Hello,

We fit out small network cabinets in offices, shops and homes, and need a shielded 12-port Cat6A patch panel for 10-inch racks, one unit high. The fixed building cables end in it, and users plug patch cords in at the front. We expect to take 20,000 a year. It is a mid-priced product: cost matters, but not at the expense of the connection.

The rack is standard: a 254 mm wide front, M6 fixings on 236.5 x 31.75 mm centres, 222 mm clear between the posts and 44.45 mm per unit. Our cabinets are shallow, so no part of the panel may reach more than 125 mm behind the front. Please keep the panel under 850 g.

The ports must take RJ45 plugs to IEC 60603-7-51 and carry 10 Gbit/s at 500 MHz. Many will feed powered devices, at up to 0.5 A per conductor. A latched plug must withstand a 50 N pull.

The building cables are screened, 6 to 8 mm across, with solid conductors of 22 to 26 AWG, and one panel may get a mix. Our installers want to use the LSA punch-down tool they already carry, which pushes with up to 100 N, and no separate holding jig. The cables can hang on the rear of the panel with 50 N in total. Every cable screen and the case must be earthed to an M6 stud on the rack.

The cabinets stand indoors in dry rooms. Cords are changed by hand while the rack is running. The panel itself must come out through the front, and open for rewiring, with just a screwdriver.

Regards

The designer's answer:

## What the rack and the cables fix

The rack leaves 222 mm between its posts and 44.45 mm of height. The case is 216 mm wide, which leaves 3 mm a side for drawing it out to the front, and 44 mm high. Four loads matter: 100 N down on any terminal, 50 N forward on a latched plug, 50 N of cable on the rear, and 0.5 A in each of 96 paths.

## Twelve ports in one row

Two rows of six jacks would fit the height, at 2 x 15.1 = 30.2 mm. But the upper row's board would cover the lower row's terminals, and the tool has to reach them from above. One row at 17 mm pitch takes 11 x 17 + 16.7 = 203.7 mm and leaves every terminal open once the cover is off.

Separate snap-in jack modules would let a single port be replaced, which the brief does not ask for. Each would need its own body and screen bond, and something to hold it against the punch. I solder jacks and terminals to shared boards that stand on the case floor, so the case is the holding jig. Two boards of six ports share one design, and a bad joint that cannot be repaired scraps six ports, not twelve.

## Turning the terminal blocks along the depth

Eight terminals at 3.81 mm pitch make a block 32.8 mm long. Twelve blocks side by side across the panel would need 394 mm. Two ranks of six would fit the width, but the front rank's cables would then cross the rear rank's slots. So each block runs front to back behind its jack. It is 6.2 mm wide, which leaves a 10.8 mm lane to its neighbour for the wires.

The blade is 0.4 mm phosphor bronze, 4.8 mm wide. Square to the wire it would overlap its neighbours; at 45 degrees the blades stand 3.81 x 0.707 - 0.4 = 2.3 mm apart. Its 0.32 mm slot is narrower than the thinnest conductor, 0.40 mm, so it cuts the insulation and grips copper across the whole range.

Each board sits on six standoffs, placed so that every block has two of them 8.5 mm to one side. The block's slot floors stop the tool, and three feet pass the force to the board.

## The jack and its crosstalk

The jack mouth follows the standard. Eight sloping contacts of 0.45 mm phosphor bronze are pushed down about 0.6 mm by the plug, with an estimated 1.1 to 2.2 N. If all eight ran straight back, the coupling that starts in the plug would go on building up. So contacts 1, 4 and 7 cross over 2, 5 and 8, starting 1.5 mm behind the plug's stop, and this begins to cancel it. Copper on the four-layer board, not drawn here, has to do the rest.

In a single row the 0.8 mm tail holes would leave only 0.22 mm of board between them at 1.02 mm pitch. Three staggered rows leave about 0.6 mm.

The housing is PA6 and is heat staked to the board by two pegs. A 0.25 mm phosphor bronze shield wraps it, presses two fingers on the plug's screen and is soldered to the board's earth.

## Screens of 6 and 8 mm under one clamp

A rigid bridge over two cables would bear on the thicker one and leave the other loose. I use a 0.5 mm stainless spring with two independent arches. On a 6 mm cable the toe overlaps the cable by 1.1 mm, and on an 8 mm one by 3.4 mm. An arch of about 28 N/mm in series with a cable assumed at 40 N/mm gives 16.5 N/mm, so the toe presses with about 18 and 57 N.

The clamp is 26.1 mm wide. At the ports' pitch, clamps 34 mm apart would leave 7.9 mm between them, too little for an 8 mm cable. The cables therefore have their own pitch of 17.8 mm, which leaves 9.5 mm.

A brass strip under the clamps reaches forward to the boards' earth pads. The clamp screws press it onto bare zinc on the shelf, and a lead runs from the shelf to the rack's M6 stud.

## A tray with a raised shelf

With a flat floor throughout, the cables would have to climb 17 to 18 mm to the wire slots within the 9.6 mm between clamp and block, and the strip would have to climb 12.4 mm to the boards. A shelf 15 mm up brings the cables' centres to within 5 mm of the slots' floors and leaves the strip a step of 1.4 mm. Behind the clamps, T-shaped tongues take cable ties.

The shelf's load passes through the step and the floor into the side walls, which are welded to the front for 12 mm at each upper corner. With 50 N on the tie tongues, 97 mm back, and the welds 29 mm up, they share 50 x 97 / 29 = 167 N, or about 6 MPa over 14.4 mm² each.

Chassis and cover are 1.2 mm galvanised steel, together about 560 g. With 1.5 mm sheet they would gain 140 g and take the panel to about 895 g, over the limit.

## A cover that lifts off over tied cables

The cover's front lip lies under the chassis's top flange, and two feet behind its rear wall take M3 screws. The cable notches are open at the bottom, so it slides back about 7 mm and lifts off with the cables still tied. Two hidden guides centre it between the side walls.

## Making and buying

At 20,000 panels a year there are 240,000 jacks and nearly two million blades. Contacts, blades and shields come from progressive dies, which asks for flat blanks and bend radii that suit the strip. Housings, carriers and blocks are injection moulded without side cores; the deep housings and blocks have draft. Chassis and cover are stamped, folded and powder coated, with earth points masked and 0.4 mm seams that leave room for the coat. Clinched standoffs and nuts, M3 screws, toothed washers and the earth lead with its lugs are bought.

## Order of assembly

Standoffs and nuts are clinched into the chassis. Contacts are pressed into carriers, carriers pushed into housings, and shields folded round them; blades are pressed into blocks. Jacks and blocks go onto the boards, the pegs are staked and the tails wave soldered.

Each board is lowered behind the top flange, moved forward clear of the shelf, set down and pushed the last 2 mm into the window. The earth strip, board screws, clamps and earth lead follow. Each port is tested before the cover goes on.

## Check against the brief

- **Rack fit:** met with no cables hung on it; the loaded tray is judged below. Front 254 x 44 mm, case 216 mm between 222 mm posts, slots that take M6 on 236.5 x 31.75 mm.
- **Depth under 125 mm:** met at 109 mm; the earth lead's loop reaches about 8 mm further.
- **Mass under 850 g:** met at about 755 g.
- **RJ45 ports:** twelve, with mouth and latch sizes to the standard; contact force to be tested.
- **500 MHz, 10 Gbit/s:** to be tested. This is the weakest point: the crosstalk margin depends on the board's copper, which must be trimmed on first samples.
- **0.5 A per conductor:** to be tested. 96 x 0.5² x 0.11 ohm = 2.6 W. Shed from top and underside, 0.032 m² at 8 W/m²K, that is about 10 K, so the case has no vents. Cords are changed with the rack running, so arc wear from unplugging at 0.5 A is to be tested too.
- **50 N on a latched plug:** to be tested. The two catch faces, 1.12 x 1.6 mm each, see 14 MPa if the latch bears on all of them.
- **Cables of 6 to 8 mm, mixed:** to be tested. On 8 mm the clamp's estimated stress is 1220 MPa, close to the 1350 MPa the strip springs back from. A very hard cable may leave a small set, and the clamp then grips a 6 mm cable less; if samples show this, the arches must be made softer.
- **22 to 26 AWG:** the slot is narrower than every conductor; grip to be tested.
- **100 N punch, no jig:** to be tested on the board between its standoffs.
- **50 N of cable:** to be tested. The shelf's estimated sag is about 0.9 mm. Its underside is 13.8 mm above the tray's lowest face, but the rear ends of the side walls may tilt with it, and with the front centred they have only (44.45 - 44) / 2 = 0.22 mm below them in the unit. Their drop must be worked out before release; if it is more, the walls and their joint to the front must be stiffened.
- **Earthing:** every screen and the case have a path to the M6 stud; joint resistance to be tested. The side seams are not bonded.
- **Service:** met, if the cable ties can be released and the cables and the earth lead are left slack enough to draw the panel out. Cords by hand; four rack screws, two cover screws, six clamp screws and the lead's M3 screw for the rest. Cable ties that don't release must be cut before rewiring, which takes more than a screwdriver, so releasable ones must be specified; none are in the model yet. A single jack cannot be replaced.
- **Cost:** not costed.

design.py (build123d, millimetres) builds the pieces and their assembly, and ends with product, the parts list, where each made piece names the folder of its shop programs. Its other words: bodies: what moves as one, the first standing still; joins: how the copies of a body hold; joints: a tree, each at 0 in the pose drawn; after: joints that move first; holds_by: the pair that keeps a setting, or hand, or load; flexible: thin and springy; stops: copies that meet at the end of a range; cables: drawn only; order: each copy with the way it comes from, and how far; show: about six seconds of the product at work; stands: false if it is held, hung or bolted down; mounted: what a wall, door or bench holds; set: formed after fitting; comes_out: pulls right out; yearly: how many are made in a year; spec: the ratings, loads, sizes and flows of such a product; tools: tool points with their payload.

FILE: design.py
"""Shielded 12-port Cat6A patch panel for a 10-inch rack, 1U."""
from itertools import cycle
from math import radians, tan

from build123d import *


# Sheet of chassis and cover
T, BEND_R, RELIEF = 1.2, 1.2, 1.2
OUTER_R = BEND_R + T
SEAM = 0.4  # room for two coats of powder and for the scatter of the folds

# Front: 10-inch rack, 1U; the slots take M6 screws on 236.5 x 31.75
WIDTH, HEIGHT, DEPTH, EAR_R = 254, 44, 109, 2.5
RACK_X, RACK_Z = 236.5, 31.75
SLOT_L, SLOT_W, SLOT_OUT = 12, 7, 0.75
WINDOW_W, WINDOW_Z, WINDOW_H, WINDOW_STEP = 204.5, 15.8, 13.4, 0.5
FLANGE_W, FLANGE_D = 199.5, 8

# Tray and shelf
CASE_W, CASE_D, FLOOR_D = 216, 74, 54
FLOOR_W = CASE_W - 2 * OUTER_R
SIDE_HIGH, SIDE_LOW, SIDE_R = 35, 17, 4
SLOPE_Y = 24  # here the seam begins to fall at 45 degrees
SIDE_Y, WELD_Z = 3.6, 23  # below WELD_Z the side walls clear the ears in the flat; above it they are welded to the front
STEP_Y = 56.4  # the step up to the shelf
SHELF_Z, SHELF_R = 15, 2
TIE_Y, TIE_W, TIE_L = 100, 12, 9
CABLE_PITCH = 17.8  # of tie tongues, cover notches and clamps
TEE_Y, TEE_W, TEE_L, TEE_NECK = 99.8, 8.5, 2.8, 4.5
HANG_D, HANG_X, HANG_Y = 2, (89, 105.5), 106.5

# Cover
LIP_Y, LIP_R, LIP_SLOPE = 3.8, 1, 30  # the lip presses on the flange's underside
GUIDE_W, GUIDE_Z, GUIDE_LEAD = 10, (29.5, 38.5), 3  # two guides, which centre the cover between the side walls
NOTCH_W, NOTCH_H, EARTH_NOTCH_H = 10, 10, 6  # cable entries, and room to slide over the earth screw
FOOT_X, FOOT_Y, FOOT_END, FOOT_SLOT = 4 * CABLE_PITCH, 82, 86.5, 4.4  # screwed feet

# M3 fastenings
M3, M3_PITCH, M3_CLOSE, M3_CLEAR = 3, 0.5, 3.2, 3.4
SHELF_SCREW, BOARD_SCREW, CLAMP_SCREW = 5, 6, 10
HEAD_D, HEAD_H, RECESS_W, RECESS_H, POINT, WASHER_D, WASHER_T = 5.6, 2.4, 0.7, 1.4, 0.35, 6, 0.4
CLINCH_D, STANDOFF_H, NUT_D, NUT_H, NUT_SHANK = 4.2, 12, 6.3, 1.5, 0.9

# Ports, and the two boards that carry them
PORTS, PITCH = 12, 17
BOARD_W, BOARD_T, BOARD_FRONT, BOARD_REAR, SCREW_Y = 101.6, 1.6, 1.7, 53.5, (23, 48)
TAIL_L = 3  # of every solder tail, from the board's top
BOARD_Z = STANDOFF_H + BOARD_T

# Jack: RJ45 to IEC 60603-7-51, latch up; y from its face, z from the board's top
JACK_W, JACK_H, NOSE_Z = 16.7, 15.1, 2.7
MOUTH_W, MOUTH_H, MOUTH_Z = 11.9, 6.8, 3.7
SHOULDER_W, SHOULDER_Z, LATCH_W, LATCH_Z = 6.3, 12.2, 4.06, 13.8
CATCH_Y, STOP_Y, PIN_PITCH = 2.4, 8.5, 1.02
JACK_D, NOSE_D, DRAFT, CORNER = 17.6, 1.6, 0.5, 0.3
CHANNEL_W, CHANNEL_Z, LEDGE = 6.6, (8.5, 13.9), 1  # room for the plug's nose and latch
ROOM_W, ROOM_Z, WALL_Y, ARCHWAY_W, ARCHWAY_Z = 10, (0.8, 3.95), 10.4, 8.8, 7  # room for the contacts, and their way through the stop wall
COMB_Y, COMB_SLOT, COMB_MOUTH, COMB_LEAD = (2.3, 4.1), 0.56, 0.8, 0.4
CARRIER_Y, CARRIER_H, CARRIER_PLAY, CARRIER_GRIP = 12.8, 1.7, 0.1, 0.08
PEG_D, PEG_X, PEG_Y, PEG_HOLE, STAKE_D, STAKE_H = 2.4, 5.7, 6, 2.5, 4, 1.2  # two pegs, heat staked under the board

# Jack shield
SHIELD_T, SHIELD_R, PLAY = 0.25, 0.5, 0.05
FACE_W, FACE_SILL, FACE_TAB = 12.3, 0.4, 1.3
FINGER_W, FINGER_Z, FINGER_X, FINGER_Y, FINGER_TIP, FINGER_LEAN = 2.2, 6.4, 6.2, 5.2, 0.8, 7
LEG_W, LEG_X, LEG_HOLE, FLAP_Z = 1, 6.5, 1.3, 0.5
LOCK_W, LOCK_L, LOCK_Z = 3, 2, 3  # two tabs hold the rear flap shut
HOUSING_D = JACK_D - SHIELD_T - PLAY

# Jack contacts: cantilevers from the rear, which a plug's blades push 0.6 down; they press with 1.1 to 2.2 N, from the lowest crimp to the highest
CONTACT_T, CONTACT_W, CONTACT_R, CONTACT_ANGLE = 0.45, 0.45, 1.35, 20
TIP_Y, TIP_Z, JOG_Y, ROOT_W, TAIL_HOLE = 2.5, 3.15, (10, 11.35), 0.7, 0.8
# Just behind the plug 1, 4 and 7 cross over 2, 5 and 8, which turns the plug's crosstalk round.
# Each kind: y of its crest, degrees of fall behind it, y of its tail, pitches of jog
OVER, UNDER, STRAIGHT = (11.65, 0, 14, -1), (8.9, 12, 16, 1), (8.9, 0, 15, 0)

# Terminal block and blades: LSA type, IEC 60352-4, for 22 to 26 AWG
BLOCK_Y, BLOCK_L, BLOCK_W, BLOCK_H, BLOCK_FLOOR, STAND_OFF = 35.5, 32.8, 6.2, 15, 1.5, 0.3
WIRE_PITCH, WIRE_SLOT, WIRE_Z, RIB_T, RIB_GAP, LEAD_IN = 3.81, 1.5, 9.3, 0.5, 0.7, 0.7
BLADE_T, BLADE_W, BLADE_TIP, BLADE_BASE, BLADE_H, BLADE_ANGLE, BLADE_PLAY = 0.4, 4.8, 2.4, 3, 11.5, 45, 0.1
BLADE_SLOT, BLADE_EYE, BLADE_VEE = 0.32, 0.8, 0.8  # the slot is narrower than any conductor, 0.4 to 0.64
BARB_W, BARB_Z, BARB_HOLE, SHANK_W, PIN_W, PIN_HOLE = 1.3, -0.7, 1.2, 1, 0.7, 1.1

# Earth strip, and sprung screen clamps for cables of 6 to 8
STRIP_T, STRIP_R, STRIP_L, TAB_W = 0.5, 1, 204, 6
CLAMP_Y, CLAMP_T, CLAMP_W, CLAMP_R, CLAMP_LIFT = 66.5, 0.5, 10, 2, 6
ARCH_X, ARCH_H, ARCH_NIP, ARCH_END = (5.2, 16), 12, (8.5, 4.5), (12.5, 2.5)
KEY_W, KEY_L, KEY_SLOT = 3, 7.5, (3.5, 2.4)
CLAMP_Z, KEY_Y = SHELF_Z + STRIP_T, CLAMP_W / 2 + CLAMP_R + CLAMP_T / 2

# Earth lead of 1.5 mm2, about 250 long, with an M3 and an M6 ring lug; its free end lies under the shelf
LEAD_D, LUG_T, BARREL_D, BARREL_L = 3, 0.75, 3.3, 4.8
EARTH_LUG, RACK_LUG, RACK_LUG_AT = (5.7, M3_CLOSE), (11.6, 6.4), (-30, 85)


def row(count, pitch):
    return [(i - (count - 1) / 2) * pitch for i in range(count)]


PORT_X = row(PORTS, PITCH)
BOARD_X = row(2, PORTS / 2 * PITCH)
CABLE_X, CLAMP_X = row(PORTS, CABLE_PITCH), row(PORTS // 2, 2 * CABLE_PITCH)
JACK_X, SCREW_X = row(PORTS // 2, PITCH), row(PORTS // 4, 2 * PITCH)  # on one board
STANDOFF_X = [board + x for board in BOARD_X for x in SCREW_X]
PIN_X = row(8, -PIN_PITCH)  # pins 1 to 8
TAILS = [(x + jog * PIN_PITCH, y) for x, (*_, y, jog) in zip(PIN_X, cycle([OVER, UNDER, STRAIGHT]))]
WIRE_Y = row(8, WIRE_PITCH)
STANDOFFS = [(x, y) for y in SCREW_Y for x in STANDOFF_X]
FEET = [(-FOOT_X, FOOT_Y), (FOOT_X, FOOT_Y)]
NUTS = [*[(x, CLAMP_Y) for x in CLAMP_X], *FEET, (0, FOOT_Y)]  # the last takes the earth screw
LOW = (Align.CENTER, Align.MIN)
UP = (Align.CENTER, Align.CENTER, Align.MIN)


def across(y, way=1):
    """The upright sketch plane at y, facing the rear, or the front if way is -1."""
    return Plane(origin=(0, y, 0), x_dir=(-way, 0, 0), z_dir=(0, way, 0))


def band(width, low, high, x=0):
    """A rectangle about x, between two heights."""
    return Pos(x, (low + high) / 2) * Face.make_rect(width, high - low)


def symmetric(flank, x=0):
    """A polygon about x, from the points of its right flank."""
    return Pos(x) * Face(Wire.make_polygon([*flank, *[(-u, v) for u, v in reversed(flank)]]))


def solder_tail(width, board=0):
    """The flank of a pointed tail, from its tip up to the board's top."""
    return [(width / 4, board - TAIL_L), (width / 2, board - TAIL_L + width), (width / 2, board)]


def folded(points, t, radius):
    """The section of a sheet whose middle follows the points, with this inside radius."""
    start, *corners, end = [Vector(p) for p in points]
    with BuildSketch() as section:
        with BuildLine():
            for corner, after in zip(corners, [*corners[1:], end]):
                into, out = (corner - start).normalized(), (after - corner).normalized()
                reach = (radius + t / 2) * tan(radians(into.get_angle(out) / 2))
                flat = Line(start, corner - into * reach)
                start = TangentArc(flat @ 1, corner + out * reach, tangent=into) @ 1
            Line(start, end)
        trace(line_width=t)
    return section.sketch


def make_chassis():
    mid = T / 2
    with BuildPart() as chassis:
        # front, with rack slots and jack window; shear cuts part its ears from the bends
        with BuildSketch(across(0)):
            RectangleRounded(WIDTH, HEIGHT, EAR_R, align=LOW)
            add([band(FLOOR_W, 0, OUTER_R), band(FLANGE_W, HEIGHT - OUTER_R, HEIGHT)], mode=Mode.SUBTRACT)
            with Locations((0, HEIGHT / 2)), GridLocations(RACK_X + 2 * SLOT_OUT, RACK_Z, 2, 2):
                SlotOverall(SLOT_L, SLOT_W, mode=Mode.SUBTRACT)
            with Locations((0, WINDOW_Z)):
                Rectangle(WINDOW_W, WINDOW_H, align=LOW, mode=Mode.SUBTRACT)
                Rectangle(FLANGE_W, WINDOW_H + WINDOW_STEP, align=LOW, mode=Mode.SUBTRACT)
        extrude(amount=T)
        # top flange, floor and step
        for width, points in (
            (FLANGE_W, [(mid, SIDE_HIGH), (mid, HEIGHT - mid), (FLANGE_D, HEIGHT - mid)]),
            (FLOOR_W, [(mid, WINDOW_Z / 2), (mid, mid), (FLOOR_D, mid)]),
            (FLOOR_W - 2 * RELIEF, [(FLOOR_D, mid), (STEP_Y + mid, mid), (STEP_Y + mid, SHELF_Z - mid), (DEPTH, SHELF_Z - mid)]),
        ):
            with BuildSketch(Plane.YZ):
                add(folded(points, T, BEND_R))
            extrude(amount=width / 2, both=True)
        # side walls, which run on past the floor, and whose welds keep the shelf from sagging
        x = CASE_W / 2 - mid
        with BuildSketch(across(SIDE_Y)):
            add(folded([(-x, SIDE_LOW), (-x, mid), (x, mid), (x, SIDE_LOW)], T, BEND_R))
        extrude(amount=FLOOR_D - SIDE_Y)
        with BuildSketch(Plane.YZ.offset(x), Plane.YZ.offset(-x)) as side:
            Polygon((SIDE_Y, OUTER_R), (FLOOR_D, OUTER_R), (FLOOR_D, 0), (CASE_D, 0), (CASE_D, SIDE_LOW),
                    (SLOPE_Y + SIDE_HIGH - SIDE_LOW, SIDE_LOW), (SLOPE_Y, SIDE_HIGH),
                    (T, SIDE_HIGH), (T, WELD_Z), (SIDE_Y, WELD_Z), align=None)
            fillet(side.vertices().group_by(Axis.X)[-1].sort_by(Axis.Y)[0], SIDE_R)
        extrude(amount=mid, both=True)
        # shelf, with T-shaped tongues for cable ties
        with BuildSketch(Plane.XY.offset(SHELF_Z)) as shelf:
            add(band(CASE_W, CASE_D + SEAM, DEPTH))
            fillet(shelf.vertices().group_by(Axis.Y)[-1], SHELF_R)
        extrude(amount=-T)
        with BuildSketch(mode=Mode.PRIVATE) as tie:
            with Locations((0, TIE_Y)):
                Rectangle(TIE_W, TIE_L)
            with Locations((0, TEE_Y)):
                Rectangle(TEE_W, TEE_L, mode=Mode.SUBTRACT)
            add(band(TEE_NECK, TIE_Y - TIE_L, TEE_Y), mode=Mode.SUBTRACT)
            fillet(tie.vertices(), T / 2)
        with BuildSketch(Plane.XY.offset(SHELF_Z)):
            with GridLocations(CABLE_PITCH, 0, PORTS, 1):
                add(tie.sketch)
            with Locations([(side * x, HANG_Y) for x in HANG_X for side in (-1, 1)]):
                Circle(HANG_D / 2)
            with Locations([(x, CLAMP_Y + KEY_Y) for x in CLAMP_X]):
                RectangleRounded(*KEY_SLOT, T / 2)  # for the clamps' keys
        extrude(amount=-T, mode=Mode.SUBTRACT)
        # holes for the self-clinching standoffs and nuts
        with Locations(STANDOFFS + NUTS):
            Cylinder(CLINCH_D / 2, SHELF_Z, align=UP, mode=Mode.SUBTRACT)
    return chassis.part


def make_cover():
    mid = T / 2
    top, x, rear = HEIGHT - mid, CASE_W / 2 - mid, CASE_D + SEAM + mid
    top_end, lip_w, ramp = rear - mid - BEND_R, FLANGE_W + 2 * SEAM - 2 * RELIEF, FLANGE_D + SEAM
    lip, ramp_end, guide = top - T, ramp + T / tan(radians(LIP_SLOPE)), LIP_Y - LIP_R - mid
    lip_root = ramp_end + (LIP_R + mid) * tan(radians(LIP_SLOPE / 2))
    with BuildPart() as cover:
        # top and skirts
        with BuildSketch(across(T)):
            add(folded([(-x, HEIGHT - 2 * OUTER_R), (-x, top), (x, top), (x, HEIGHT - 2 * OUTER_R)], T, BEND_R))
        extrude(amount=top_end - T)
        low, high, slope = SIDE_LOW + SEAM, SIDE_HIGH + SEAM, SLOPE_Y + SEAM
        with BuildSketch(Plane.YZ.offset(x), Plane.YZ.offset(-x)):
            Polygon((T, high), (slope, high), (slope + high - low, low), (CASE_D, low),
                    (CASE_D, HEIGHT - OUTER_R), (T, HEIGHT - OUTER_R), align=None)
        extrude(amount=mid, both=True)
        # notch for the flange, and the lip that tucks under it
        with BuildSketch(Plane.XY.offset(HEIGHT)):
            add(band(lip_w + 2 * RELIEF, 0, lip_root))
            with Locations((0, lip_root)), GridLocations(lip_w + RELIEF, 0, 2, 1):
                Circle(RELIEF / 2)
        extrude(amount=-T, mode=Mode.SUBTRACT)
        with BuildSketch(Plane.YZ):
            add(folded([(LIP_Y, lip), (ramp, lip), (ramp_end, top), (top_end, top)], T, LIP_R))
        extrude(amount=lip_w / 2, both=True)
        # guides, turned down from the lip's ends
        with BuildSketch(*[Plane.YZ.offset(x) for x in row(2, lip_w - GUIDE_W)]):
            add(folded([(LIP_Y + T, lip), (guide, lip), (guide, GUIDE_Z[1])], T, LIP_R))
        extrude(amount=GUIDE_W / 2, both=True)
        reach = CASE_W / 2 - T - SEAM
        with BuildSketch(across(guide)):
            add(symmetric([(reach - GUIDE_LEAD, GUIDE_Z[0]), (reach, GUIDE_Z[0] + GUIDE_LEAD), (reach, GUIDE_Z[1])]))
            add(band(lip_w - 2 * GUIDE_W, 0, HEIGHT), mode=Mode.SUBTRACT)
        extrude(amount=mid, both=True)
        # rear wall, notched for the cables and the earth screw
        with BuildSketch(Plane.YZ):
            add(folded([(lip_root, top), (rear, top), (rear, SIDE_HIGH)], T, BEND_R))
        extrude(amount=FLOOR_W / 2, both=True)
        with BuildSketch(across(rear)):
            add(band(CASE_W, SHELF_Z + SEAM, HEIGHT - OUTER_R))
            with Locations([(x, SHELF_Z) for x in CABLE_X]):
                SlotOverall(2 * NOTCH_H, NOTCH_W, rotation=90, mode=Mode.SUBTRACT)
            add(band(CABLE_PITCH, 0, SHELF_Z + EARTH_NOTCH_H), mode=Mode.SUBTRACT)
            add([band(CABLE_PITCH, 0, SHELF_Z + OUTER_R, x) for x, _ in FEET], mode=Mode.SUBTRACT)
        extrude(amount=mid, both=True)
        # two of the wall's teeth run on as feet
        with BuildSketch(*[Plane.YZ.offset(x) for x, _ in FEET]):
            add(folded([(rear, SHELF_Z + NOTCH_H), (rear, SHELF_Z + mid), (FOOT_END, SHELF_Z + mid)], T, BEND_R))
        extrude(amount=(CABLE_PITCH - NOTCH_W) / 2, both=True)
        fillet(cover.edges().filter_by(Axis.Z).group_by(Axis.Y)[-1], SHELF_R)
        with BuildSketch(Plane.XY.offset(SHELF_Z)), Locations(FEET):
            SlotOverall(FOOT_SLOT, M3_CLEAR, rotation=90)
        extrude(amount=T, mode=Mode.SUBTRACT)
    return cover.part


def make_board():
    with BuildPart() as board:
        with BuildSketch():
            add(band(BOARD_W, BOARD_FRONT, BOARD_REAR))
            with Locations([(x, y) for x in SCREW_X for y in SCREW_Y]):
                Circle(M3_CLOSE / 2, mode=Mode.SUBTRACT)
            for d, places in (
                (TAIL_HOLE, TAILS),
                (PEG_HOLE, [(x, PEG_Y) for x in (-PEG_X, PEG_X)]),
                (LEG_HOLE, [(x, JACK_D - SHIELD_T / 2) for x in (-LEG_X, LEG_X)]),
                (PIN_HOLE, [(0, BLOCK_Y + y) for y in WIRE_Y]),
            ):
                with Locations([(jack + x, y) for jack in JACK_X for x, y in places]):
                    Circle(d / 2, mode=Mode.SUBTRACT)
        extrude(amount=BOARD_T)
    return board.part


def plug_room():
    """What is hollow in the jack housing from the front: mouth, finger grooves, latch slots."""
    depth = STOP_Y - SHIELD_T
    grow = 2 * depth * tan(radians(DRAFT))  # the mouth has its size at the far end
    with BuildPart() as room:
        for width, height, z in ((MOUTH_W + grow, MOUTH_H + grow, MOUTH_Z + MOUTH_H / 2),
                                 (2 * (FINGER_X + SHIELD_R + SHIELD_T), FINGER_W + 2 * SHIELD_R, FINGER_Z)):
            with BuildSketch(across(SHIELD_T)), Locations((0, z)):
                RectangleRounded(width, height, CORNER / 2)
            extrude(amount=depth, taper=DRAFT)
        with BuildSketch(across(SHIELD_T)):
            add([band(SHOULDER_W, FINGER_Z, SHOULDER_Z), band(LATCH_W, FINGER_Z, LATCH_Z)])
        extrude(amount=CATCH_Y - SHIELD_T)
    return room.part


def rear_room():
    """What is hollow in the jack housing from the rear."""
    roof = CHANNEL_Z[1]
    with BuildPart() as room:
        for width, low, high, front in (
            (MOUTH_W, MOUTH_Z + MOUTH_H + LEDGE, roof, CATCH_Y),  # behind the catch
            (CHANNEL_W, *CHANNEL_Z, CATCH_Y),  # the latch's channel
            (MOUTH_W, ROOM_Z[1], roof, WALL_Y),  # behind the stop wall
            (ROOM_W, *ROOM_Z, COMB_Y[1]),  # the contacts' room
            (ARCHWAY_W, TIP_Z, ARCHWAY_Z, COMB_Y[1]),  # their way through the wall
            (ROOM_W, -LEDGE, roof, WALL_Y),  # the carrier's seat
            (MOUTH_W, ROOM_Z[0], CARRIER_H + CARRIER_PLAY, CARRIER_Y),  # and its guides
        ):
            with BuildSketch(across(HOUSING_D, -1)), Locations((0, low)):
                RectangleRounded(width, high - low, CORNER, align=LOW)
            extrude(amount=HOUSING_D - front, taper=DRAFT)
        # the comb, whose flared slots guide the contacts' tips
        flank = [(COMB_SLOT / 2, COMB_Y[0]), (COMB_SLOT / 2, COMB_Y[1] - COMB_LEAD), (COMB_MOUTH / 2, COMB_Y[1])]
        with BuildSketch(Plane.XY.offset(ROOM_Z[0] + HOUSING_D * tan(radians(DRAFT)))):
            add([symmetric(flank, x) for x in PIN_X])
        extrude(amount=MOUTH_Z - ROOM_Z[0] - CORNER / 2)
    return room.part


def make_jack_housing():
    wrap = SHIELD_T + PLAY
    with BuildPart() as housing:
        # drafted both ways from the parting through the pegs
        for way, length in (-1, PEG_Y - SHIELD_T), (1, HOUSING_D - PEG_Y):
            with BuildSketch(across(PEG_Y, way)):
                Rectangle(JACK_W - 2 * wrap, JACK_H - wrap, align=LOW)
            extrude(amount=length, taper=DRAFT)
        front, *_, rear = housing.faces().sort_by(Axis.Y)
        chamfer([*front.edges(), rear.edges().sort_by(Axis.Z)[-1]], CORNER)
        # the nose stands in the panel's window
        with BuildSketch(across(0)):
            add(band(JACK_W, 0, NOSE_Z))
        extrude(amount=NOSE_D, mode=Mode.SUBTRACT)
        with Locations([(x, PEG_Y, -BOARD_T - STAKE_H) for x in (-PEG_X, PEG_X)]):
            Cylinder(PEG_D / 2, STAKE_H + BOARD_T + ROOM_Z[0] / 2, align=UP)
            Cylinder(STAKE_D / 2, STAKE_H, align=UP)
        chamfer(housing.faces().sort_by(Axis.Z)[:2].edges(), CORNER)
        add([plug_room(), rear_room()], mode=Mode.SUBTRACT)
    return housing.part

def make_jack_shield():
    t, mid, outer = SHIELD_T, SHIELD_T / 2, SHIELD_R + SHIELD_T
    top, x, rear, edge = JACK_H - mid, JACK_W / 2 - mid, JACK_D - mid, JACK_H - outer
    with BuildPart() as shield:
        # the sides are folded from the face, and hold it stiff under the fingers
        with BuildSketch(Plane.XY.offset(FLAP_Z)):
            add(folded([(-x, JACK_D - outer), (-x, mid), (x, mid), (x, JACK_D - outer)], t, SHIELD_R))
        extrude(amount=edge - FLAP_Z)
        with BuildSketch(across(0)):
            add(band(JACK_W, 0, NOSE_Z))
        extrude(amount=NOSE_D, mode=Mode.SUBTRACT)
        # top and rear flap
        with BuildSketch(Plane.YZ):
            add(folded([(mid, LATCH_Z), (mid, top), (rear, top), (rear, FLAP_Z)], t, SHIELD_R))
        extrude(amount=JACK_W / 2 - outer, both=True)
        # the stepped mouth
        root = FINGER_X + (SHIELD_R + mid) * tan(radians(45 - FINGER_LEAN / 2))
        with BuildSketch(across(0)):
            add(band(FACE_W - 2 * FACE_TAB, NOSE_Z + FACE_SILL, FINGER_Z))
            add(band(FACE_W, MOUTH_Z - mid, MOUTH_Z + MOUTH_H + mid))
            add(band(SHOULDER_W + t, FINGER_Z, SHOULDER_Z + mid))
            add(band(LATCH_W + t, FINGER_Z, edge - 2 * t))
            add(band(2 * root + t, FINGER_Z - FINGER_W / 2 - t, FINGER_Z + FINGER_W / 2 + t))
        extrude(amount=t, mode=Mode.SUBTRACT)
        # two fingers, which stand 0.4 into the plug's way and press on its screen with 1.5 N; two tabs behind the flap
        crest, lock = FINGER_X - FINGER_Y * tan(radians(FINGER_LEAN)), rear + PLAY + t
        for z, width, points in (
            (FINGER_Z, FINGER_W, [(root + t, mid), (FINGER_X, mid), (crest, mid + FINGER_Y), (crest + SHIELD_R, mid + FINGER_Y + FINGER_TIP)]),
            (LOCK_Z, LOCK_W, [(x, PEG_Y), (x, lock), (x - LOCK_L, lock)]),
        ):
            with BuildSketch(Plane.XY.offset(z)):
                add(folded(points, t, SHIELD_R))
                mirror(about=Plane.YZ)
            extrude(amount=width / 2, both=True)
        # solder legs on the rear flap
        with BuildSketch(across(rear)):
            add([symmetric([*solder_tail(LEG_W), (LEG_W / 2, FLAP_Z)], x) for x in (-LEG_X, LEG_X)])
        extrude(amount=mid, both=True)
    return shield.part


def make_contact(crest_y, fall, tail_y, jog):
    crest_z = TIP_Z + (crest_y - TIP_Y) * tan(radians(CONTACT_ANGLE))
    knee_z, tail_x = crest_z - (tail_y - crest_y) * tan(radians(fall)), jog * PIN_PITCH
    plan = [(0, 0, CONTACT_W), (0, JOG_Y[0], CONTACT_W), (tail_x, JOG_Y[1], ROOT_W), (tail_x, JACK_D, ROOT_W)]
    with BuildPart() as contact:
        with BuildSketch(Plane.YZ):
            add(folded([(TIP_Y, TIP_Z), (crest_y, crest_z), (tail_y, knee_z), (tail_y, 0)], CONTACT_T, CONTACT_R))
        extrude(amount=2 * PIN_PITCH, both=True)
        with BuildSketch():
            Polygon(*[(x + w / 2, y) for x, y, w in plan], *[(x - w / 2, y) for x, y, w in reversed(plan)], align=None)
        extrude(amount=JACK_H, mode=Mode.INTERSECT)
        with BuildSketch(Plane.XZ.offset(-tail_y)):
            add(symmetric(solder_tail(CONTACT_W), tail_x))
        extrude(amount=CONTACT_T / 2, both=True)
    return contact.part


def make_over_contact():
    return make_contact(*OVER)


def make_under_contact():
    return make_contact(*UNDER)


def make_straight_contact():
    return make_contact(*STRAIGHT)


def make_contact_carrier():
    """The eight contacts are pressed into it; its wings slide into the housing's guides."""
    play = CARRIER_PLAY
    with BuildPart() as carrier:
        with BuildSketch(across(CARRIER_Y)):
            add([band(ROOM_W - 2 * play, 0, CARRIER_H), band(MOUTH_W - 2 * play, ROOM_Z[0] + play, CARRIER_H)])
        extrude(amount=HOUSING_D - CARRIER_Y)
        with Locations(TAILS):
            Box(ROOT_W - CARRIER_GRIP, CONTACT_T, CARRIER_H, align=UP, mode=Mode.SUBTRACT)
    return carrier.part


def make_terminal_block():
    play = BLADE_PLAY + 2 * (BLOCK_H - BLOCK_FLOOR) * tan(radians(DRAFT))  # at the top of a groove
    with BuildPart() as block:
        with BuildSketch(Plane.XY.offset(STAND_OFF)):
            RectangleRounded(BLOCK_W, BLOCK_L, 3 * CORNER)
        extrude(amount=BLOCK_H - STAND_OFF, taper=DRAFT)
        # three feet keep it off the solder
        with GridLocations(0, 4 * WIRE_PITCH, 1, 3):
            Box(BLADE_W, BLOCK_FLOOR, STAND_OFF, align=UP)
        # slanted grooves, which keep the tines from twisting; wire slots, whose floors stop the punch-down tool
        for length, width, angle, floor in ((BLADE_W + play, BLADE_T + play, BLADE_ANGLE, BLOCK_FLOOR),
                                            (BLOCK_W - 2 * RIB_T, WIRE_SLOT, 0, WIRE_Z)):
            with BuildSketch(-Plane.XY.offset(BLOCK_H)), GridLocations(0, WIRE_PITCH, 1, 8):
                Rectangle(length, width, rotation=-angle)
            extrude(amount=BLOCK_H - floor, taper=DRAFT, mode=Mode.SUBTRACT)
        with GridLocations(0, WIRE_PITCH, 1, 8):
            Box(BARB_HOLE, BLADE_T, BLOCK_FLOOR, rotation=(0, 0, BLADE_ANGLE), align=UP, mode=Mode.SUBTRACT)
        # at both ends of a slot, thin ribs with a lead-in grip the insulation
        half, throat = RIB_GAP / 2, BLOCK_H - 2 * LEAD_IN
        flank = [(half - (throat - WIRE_Z) * tan(radians(DRAFT)), WIRE_Z), (half, throat), (half + LEAD_IN, BLOCK_H)]
        with BuildSketch(Plane.YZ):
            add([symmetric(flank, y) for y in WIRE_Y])
        extrude(amount=BLOCK_W, both=True, mode=Mode.SUBTRACT)
    return block.part


def make_terminal_blade():
    """Its shoulders, at z = 0, bear on the block's floor, and two barbs bite into it; the tines press with 9 N on 26 AWG, 30 N on 22."""
    flank = [*solder_tail(PIN_W, -BLOCK_FLOOR), (BARB_W / 2, BARB_Z), (SHANK_W / 2, BARB_Z), (SHANK_W / 2, 0),
             (BLADE_W / 2 - CORNER, 0), (BLADE_W / 2, CORNER), (BLADE_W / 2, BLADE_BASE), (BLADE_TIP / 2, BLADE_H),
             (BLADE_VEE, BLADE_H), (BLADE_SLOT / 2, BLADE_H - BLADE_VEE), (BLADE_SLOT / 2, BLADE_BASE + BLADE_EYE / 2)]
    with BuildPart() as blade:
        with BuildSketch(Plane.XZ):
            add(symmetric(flank))
            with Locations((0, BLADE_BASE)):
                Circle(BLADE_EYE / 2, align=LOW, mode=Mode.SUBTRACT)
        extrude(amount=BLADE_T / 2, both=True)
    return blade.part


def make_earth_strip():
    """A rail under the clamps, with tabs that step down onto the boards' earth pads."""
    high, low, end = SHELF_Z + STRIP_T / 2, BOARD_Z + STRIP_T / 2, SCREW_Y[1] - TAB_W / 2
    with BuildPart() as strip:
        with BuildSketch(Plane.XY.offset(SHELF_Z)), Locations((0, CLAMP_Y)):
            RectangleRounded(STRIP_L, CLAMP_W, STRIP_R)
        extrude(amount=STRIP_T)
        with BuildSketch(*[Plane.YZ.offset(x) for x in STANDOFF_X]):
            add(folded([(CLAMP_Y, high), (STEP_Y, high), (STEP_Y - high + low, low), (end, low)], STRIP_T, STRIP_R))
        extrude(amount=TAB_W / 2, both=True)
        fillet(strip.edges().filter_by(Axis.Z).group_by(Axis.Y)[0], STRIP_R)
        for xs, y in (CLAMP_X, CLAMP_Y), (STANDOFF_X, SCREW_Y[1]):
            with Locations([(x, y, CLAMP_Z) for x in xs]):
                Hole(M3_CLEAR / 2)
    return strip.part


def make_screen_clamp():
    mid = CLAMP_T / 2
    arch = [(ARCH_X[0], mid), *[(x, ARCH_H) for x in ARCH_X], ARCH_NIP, ARCH_END]
    with BuildPart() as clamp:
        with BuildSketch(Plane.XZ):
            add(folded([(-x, z) for x, z in reversed(arch)] + arch, CLAMP_T, CLAMP_R))
        extrude(amount=CLAMP_W / 2, both=True)
        # the key runs in a slot of the shelf, and keeps the clamp square
        with BuildSketch(Plane.YZ):
            add(folded([(0, mid), (KEY_Y, mid), (KEY_Y, -KEY_L)], CLAMP_T, CLAMP_R))
        extrude(amount=KEY_W / 2, both=True)
        Hole(M3_CLOSE / 2)
    return clamp.part


def make_screw(length):
    """ISO 7045 M3 pan head with a cross recess."""
    with BuildPart() as screw:
        Cylinder(HEAD_D / 2, HEAD_H, align=UP)
        fillet(screw.edges().sort_by(Axis.Z)[-1], HEAD_H / 2)
        with Locations((0, 0, HEAD_H - RECESS_H)), PolarLocations(0, 2, angular_range=180):
            Box(M3, RECESS_W, RECESS_H, align=UP, mode=Mode.SUBTRACT)
        with Locations((0, 0, -length)):
            Cylinder(M3 / 2, length, align=UP)
        chamfer(screw.edges().sort_by(Axis.Z)[0], POINT)
    return screw.part


def make_ring(outside, bore, height):
    with BuildPart() as ring:
        Cylinder(outside / 2, height, align=UP)
        Hole(bore / 2)
    return ring.part


def make_clinch_nut():
    with BuildPart() as nut:
        Cylinder(NUT_D / 2, NUT_H, align=UP)
        with Locations((0, 0, -NUT_SHANK)):
            Cylinder(CLINCH_D / 2, NUT_SHANK, align=UP)
        Hole(M3 / 2)
    return nut.part


def barrel_end(lug):
    """How far from its stud the wire leaves a ring lug."""
    return lug[0] / 2 + LUG_T + BARREL_L


def make_lug(size):
    """A crimp ring terminal; the wire leaves along +y."""
    neck = barrel_end(size) - BARREL_L
    with BuildPart() as lug:
        with BuildSketch():
            Circle(size[0] / 2)
            add(band(BARREL_D - LUG_T, 0, neck + LUG_T))
            Circle(size[1] / 2, mode=Mode.SUBTRACT)
        extrude(amount=LUG_T)
        with BuildSketch(across(neck)), Locations((0, BARREL_D / 2)):
            Circle(BARREL_D / 2)
            Circle(BARREL_D / 2 - LUG_T, mode=Mode.SUBTRACT)
        extrude(amount=BARREL_L)
    return lug.part


if __name__ == "__main__":
    board, housing, shield, carrier = make_board(), make_jack_housing(), make_jack_shield(), make_contact_carrier()
    over, under, straight = make_over_contact(), make_under_contact(), make_straight_contact()
    block, blade, clamp = make_terminal_block(), make_terminal_blade(), make_screen_clamp()
    standoff, washer, nut = make_ring(CLINCH_D, M3, STANDOFF_H), make_ring(WASHER_D, M3_CLOSE, WASHER_T), make_clinch_nut()
    shelf_screw, board_screw, clamp_screw = make_screw(SHELF_SCREW), make_screw(BOARD_SCREW), make_screw(CLAMP_SCREW)
    assembly = Compound(children=[
        Location() * make_chassis(),  # Chassis-1
        Location() * make_cover(),  # Cover-1
        *[Location((x, y, 0)) * standoff for x, y in STANDOFFS],  # Standoff
        *[Location((x, y, SHELF_Z - T), (180, 0, 0)) * nut for x, y in NUTS],  # Clinch nut
        *[Location((x, 0, STANDOFF_H)) * board for x in BOARD_X],  # Board
        *[Location((x, 0, BOARD_Z)) * housing for x in PORT_X],  # Jack housing
        *[Location((x, 0, BOARD_Z)) * shield for x in PORT_X],  # Jack shield
        *[Location((x, 0, BOARD_Z)) * carrier for x in PORT_X],  # Contact carrier
        *[Location((x + pin, 0, BOARD_Z)) * over for x in PORT_X for pin in PIN_X[0::3]],  # Over contact
        *[Location((x + pin, 0, BOARD_Z)) * under for x in PORT_X for pin in PIN_X[1::3]],  # Under contact
        *[Location((x + pin, 0, BOARD_Z)) * straight for x in PORT_X for pin in PIN_X[2::3]],  # Straight contact
        *[Location((x, BLOCK_Y, BOARD_Z)) * block for x in PORT_X],  # Terminal block
        *[Location((x, BLOCK_Y + y, BOARD_Z + BLOCK_FLOOR), (0, 0, BLADE_ANGLE)) * blade for x in PORT_X for y in WIRE_Y],  # Terminal blade
        Location() * make_earth_strip(),  # Earth strip-1
        *[Location((x, y, BOARD_Z + (STRIP_T if y == SCREW_Y[1] else 0))) * board_screw for x, y in STANDOFFS],  # Board screw
        *[Location((x, CLAMP_Y, CLAMP_Z)) * clamp for x in CLAMP_X],  # Screen clamp
        *[Location((x, CLAMP_Y, CLAMP_Z + CLAMP_T)) * clamp_screw for x in CLAMP_X],  # Clamp screw
        *[Location((x, y, SHELF_Z + T)) * washer for x, y in FEET],  # Toothed washer
        Location((0, FOOT_Y, SHELF_Z)) * washer,  # Toothed washer-3
        Location((0, FOOT_Y, SHELF_Z + WASHER_T)) * make_lug(EARTH_LUG),  # Earth lug-1
        Location((0, FOOT_Y, SHELF_Z + WASHER_T + LUG_T)) * washer,  # Toothed washer-4
        Location((0, FOOT_Y, SHELF_Z + 2 * WASHER_T + LUG_T)) * shelf_screw,  # Earth screw-1
        Location((*RACK_LUG_AT, 0), (0, 0, -90)) * make_lug(RACK_LUG),  # Rack lug-1
        *[Location((x, y, SHELF_Z + T + WASHER_T)) * shelf_screw for x, y in FEET],  # Cover screw
    ])


def copies(name, count, run=0):
    """The names of one run of so many copies."""
    return [f"{name}-{run * count + i + 1}" for i in range(count)]


def contacts(n):
    """A port's contacts, in the three rows that are pressed in one after the other."""
    return [copies("Under contact", 3, n - 1), copies("Straight contact", 2, n - 1), copies("Over contact", 3, n - 1)]


def blades(n):
    return copies("Terminal blade", 8, n - 1)


def down(names, travel=40):
    return {"put": names, "from": [0, 0, 1], "travel": travel}


def port_steps(n):
    return [
        {"group": f"insert {n}", "steps": [{"put": [f"Contact carrier-{n}"]}, *[down(names, 12) for names in contacts(n)]]},
        {"group": f"jack {n}", "steps": [
            {"put": [f"Jack housing-{n}"]},
            {"put": [f"@insert {n}"], "from": [0, 1, 0], "travel": 20},
            {"put": [f"Jack shield-{n}"], "from": [0, -1, 0], "travel": 35}]},
        {"group": f"block {n}", "steps": [{"put": [f"Terminal block-{n}"]}, down(blades(n), 20)]},
    ]


def port_joins(n, board_name):
    """Contacts and blades are pressed in, pegs are heat staked; tails and legs are wave soldered, on a pallet that covers the pegs."""
    springs = sum(contacts(n), [])
    return [*[[c, f"Contact carrier-{n}", "press"] for c in springs],
            *[[b, f"Terminal block-{n}", "press"] for b in blades(n)],
            *[[c, board_name, "solder"] for c in [*springs, *blades(n), f"Jack shield-{n}"]],
            [f"Jack housing-{n}", board_name, "stake"],
            [f"Jack shield-{n}", f"Jack housing-{n}", "crimp"]]  # not squeezed: its flap and tabs are folded shut behind the housing


def screw_joint(name, x, y, travel):
    return {"name": name, "type": "screw", "on": "frame", "moves": name, "at": [x, y, SHELF_Z], "axis": [0, 0, 1],
            "pitch": M3_PITCH, "range": [0, travel], "comes_out": True}


def clamps_at(lift):
    return {joint: value for n in CLAMPS for joint, value in ((f"clamp screw {n}", lift * TURN), (f"clamp {n}", lift))}


GREY = "#cdcec8 paint"
TURN = 360 / M3_PITCH  # degrees of a screw for 1 mm
SCREW_OUT = 35 * TURN
COVER_FREE = {"cover screw 1": SCREW_OUT, "cover screw 2": SCREW_OUT}
CLAMPS = range(1, len(CLAMP_X) + 1)
CLINCHED = copies("Standoff", len(STANDOFFS)) + copies("Clinch nut", len(NUTS))
BOARDS = {k + 1: range(k * len(JACK_X) + 1, (k + 1) * len(JACK_X) + 1) for k in range(len(BOARD_X))}  # their ports
LEAD_Z, LEAD_LOW = SHELF_Z + WASHER_T + BARREL_D / 2, BARREL_D / 2

product = {
    "name": "Shielded 12-port Cat6A patch panel, 10-inch, 1U",
    "yearly": 20000,
    "pieces": {
        "Chassis": {"folder": "chassis", "material": "galvanised steel DX51D", "finish": GREY},
        "Cover": {"folder": "cover", "material": "galvanised steel DX51D", "finish": GREY},
        "Board": {"folder": "board", "material": "FR4", "finish": "green"},
        "Jack housing": {"folder": "jack_housing", "material": "PA6 V0", "finish": "black plastic", "set": True},
        "Jack shield": {"folder": "jack_shield", "material": "phosphor bronze", "finish": "nickel", "set": True},
        "Contact carrier": {"folder": "carrier", "material": "PBT-GF30 V0", "finish": "black plastic"},
        "Over contact": {"folder": "over_contact", "material": "phosphor bronze", "finish": "gold", "flexible": True},
        "Under contact": {"folder": "under_contact", "material": "phosphor bronze", "finish": "gold", "flexible": True},
        "Straight contact": {"folder": "straight_contact", "material": "phosphor bronze", "finish": "gold", "flexible": True},
        "Terminal block": {"folder": "block", "material": "PC V0", "finish": "white plastic"},
        "Terminal blade": {"folder": "blade", "material": "phosphor bronze", "finish": "tin"},
        "Earth strip": {"folder": "earth_strip", "material": "brass C260", "finish": "nickel"},
        "Screen clamp": {"folder": "clamp", "material": "stainless spring steel 301", "finish": "stainless steel"},
        "Standoff": {"bought": "STANDOFF M3x12"},
        "Clinch nut": {"bought": "CLINCH M3"},
        "Board screw": {"bought": "ISO7045 M3x6"},
        "Clamp screw": {"bought": "ISO7045 M3x10"},
        "Earth screw": {"bought": "ISO7045 M3x5"},
        "Cover screw": {"bought": "ISO7045 M3x5"},
        "Toothed washer": {"bought": "toothed lock washer DIN 6797 A3.2", "material": "spring steel", "finish": "zinc steel", "grams": 0.05},
        "Earth lug": {"bought": "crimp ring terminal M3, 1.5 mm2", "material": "copper, tinned", "finish": "tin", "grams": 0.4},
        "Rack lug": {"bought": "crimp ring terminal M6, 1.5 mm2", "material": "copper, tinned", "finish": "tin", "grams": 0.9},
    },
    "bodies": {
        "frame": ["Chassis-1"], "cover": ["Cover-1"],
        **{f"cover screw {n}": [f"Cover screw-{n}", f"Toothed washer-{n}"] for n in (1, 2)},
        **{f"clamp {n}": [f"Screen clamp-{n}"] for n in CLAMPS},
        **{f"clamp screw {n}": [f"Clamp screw-{n}"] for n in CLAMPS},
    },
    # Standoffs and nuts are self-clinching: the sheet flows into an undercut, and they have no interference
    # The chassis is also TIG welded to itself, 12 long at each front corner, before it is coated; no join says so
    "joins": [*[[s, "Chassis-1", "press"] for s in CLINCHED],
              *[join for k, ports in BOARDS.items() for n in ports for join in port_joins(n, f"Board-{k}")]],
    "joints": [
        *[screw_joint(f"cover screw {n}", x, y, SCREW_OUT) for n, (x, y) in enumerate(FEET, 1)],
        # With cables tied in, the cover slides back only until its lip is free, about 7, and is then lifted off
        {"name": "cover", "type": "slide", "on": "frame", "moves": "cover", "at": [0, CASE_D / 2, SIDE_LOW], "axis": [0, 1, 0],
         "range": [0, CASE_D], "comes_out": True, "after": COVER_FREE},
        *[{**screw_joint(f"clamp screw {n}", x, CLAMP_Y, CLAMP_SCREW * TURN), "after": {**COVER_FREE, "cover": CASE_D}} for n, x in zip(CLAMPS, CLAMP_X)],
        # Lifted, a clamp lets a cable of 8 in from the side; it also comes off with its screw
        *[{"name": f"clamp {n}", "type": "slide", "on": "frame", "moves": f"clamp {n}", "at": [x, CLAMP_Y, CLAMP_Z], "axis": [0, 0, 1],
           "range": [0, CLAMP_LIFT], "after": {f"clamp screw {n}": CLAMP_LIFT * TURN},
           "holds_by": [f"Clamp screw-{n}", f"Screen clamp-{n}"]} for n, x in zip(CLAMPS, CLAMP_X)],
    ],
    "stops": [{"joint": "cover", "at": 0, "between": ["Cover-1", "Chassis-1"]},
              *[{"joint": f"clamp {n}", "at": at, "between": [f"Screen clamp-{n}", other]}
                for n in CLAMPS for at, other in ((0, "Earth strip-1"), (CLAMP_LIFT, f"Clamp screw-{n}"))]],
    "cables": [{"d": LEAD_D, "finish": "#b9c22f plastic", "through": [
        ["frame", [0, FOOT_Y + barrel_end(EARTH_LUG), LEAD_Z], [0, 1, 0]],
        ["frame", [0, DEPTH - LEAD_D, LEAD_Z], [0, 1, 0]],
        ["frame", [LEAD_D, DEPTH + 2 * LEAD_D, LEAD_Z / 2], [0.5, 0, -1]],
        ["frame", [2 * PITCH, DEPTH - LEAD_D, LEAD_LOW], [1, 0, 0]],
        ["frame", [HANG_X[0], DEPTH - LEAD_D, LEAD_LOW], [1, 0, 0]],
        ["frame", [HANG_X[0], RACK_LUG_AT[1], LEAD_LOW], [-1, 0, 0]],
        ["frame", [RACK_LUG_AT[0] + barrel_end(RACK_LUG), RACK_LUG_AT[1], LEAD_LOW], [-1, 0, 0]]]}],
    "order": [
        {"put": ["Chassis-1"]},
        {"put": CLINCHED, "from": [0, 0, -1], "travel": 15},
        *[step for ports in BOARDS.values() for n in ports for step in port_steps(n)],
        *[{"group": f"board {k}", "steps": [{"put": [f"Board-{k}"]}, *[down([f"@{kind} {n}"], 20) for kind in ("jack", "block") for n in ports]]}
          for k, ports in BOARDS.items()],
        *[{"put": [f"@board {k}"], "path": [[0, 2, 0], [0, 0, 8], [0, 10, 0], [0, 0, 40]]} for k in BOARDS],
        down(["Earth strip-1"]), down(copies("Board screw", len(STANDOFFS))),
        down(copies("Screen clamp", len(CLAMPS))), down(copies("Clamp screw", len(CLAMPS))),
        down(["Toothed washer-3"]),
        down(["Earth lug-1"]), {"put": ["Rack lug-1"], "from": [0, 1, 0], "travel": 30},  # both come crimped on the lead
        down(["Toothed washer-4"]), down(["Earth screw-1"]),
        {"put": ["Cover-1"], "path": [[0, 8, 0], [0, 0, 40]]},
        down(copies("Toothed washer", len(FEET))), down(copies("Cover screw", len(FEET))),
    ],
    "show": [
        {"move": COVER_FREE, "seconds": 1},
        {"move": {"cover": CASE_D}, "seconds": 1.2},
        {"move": clamps_at(CLAMP_LIFT), "seconds": 1},
        {"move": clamps_at(0), "seconds": 1},
        {"move": {"cover": 0}, "seconds": 1.2},
        {"move": dict.fromkeys(COVER_FREE, 0), "seconds": 1},
    ],
    "stands": False,
    "mounted": ["Chassis-1"],

    # Passive, with no air or coolant. Its watts are the loss in 96 paths of 0.11 ohm, each passing 0.5 A of power over Ethernet.
    "spec": {
        "size": [WIDTH, DEPTH, HEIGHT], "grams": 755, "volts": 57, "watts": 2.6,
        "mates": [["Jack housing-1", "RJ45 jack"], ["Chassis-1", "rack 10 1U"]],
        "swap": {"pull": [0, -1, 0], "grip": "Chassis-1", "tools": True},
        "amps": {"Over contact-1": 0.5, "Under contact-1": 0.5, "Straight contact-1": 0.5, "Terminal blade-1": 0.5},
        "loads": [{"on": "Terminal block-3", "newtons": 100, "way": [0, 0, -1]},  # the punch-down tool
                  {"on": "Jack housing-3", "newtons": 50, "way": [0, -1, 0]},  # a pull on a latched plug
                  {"on": "Chassis-1", "newtons": 50, "way": [0, 0, -1], "at": [0, TIE_Y - TIE_L, SHELF_Z]}],  # cables on the shelf
    },
}
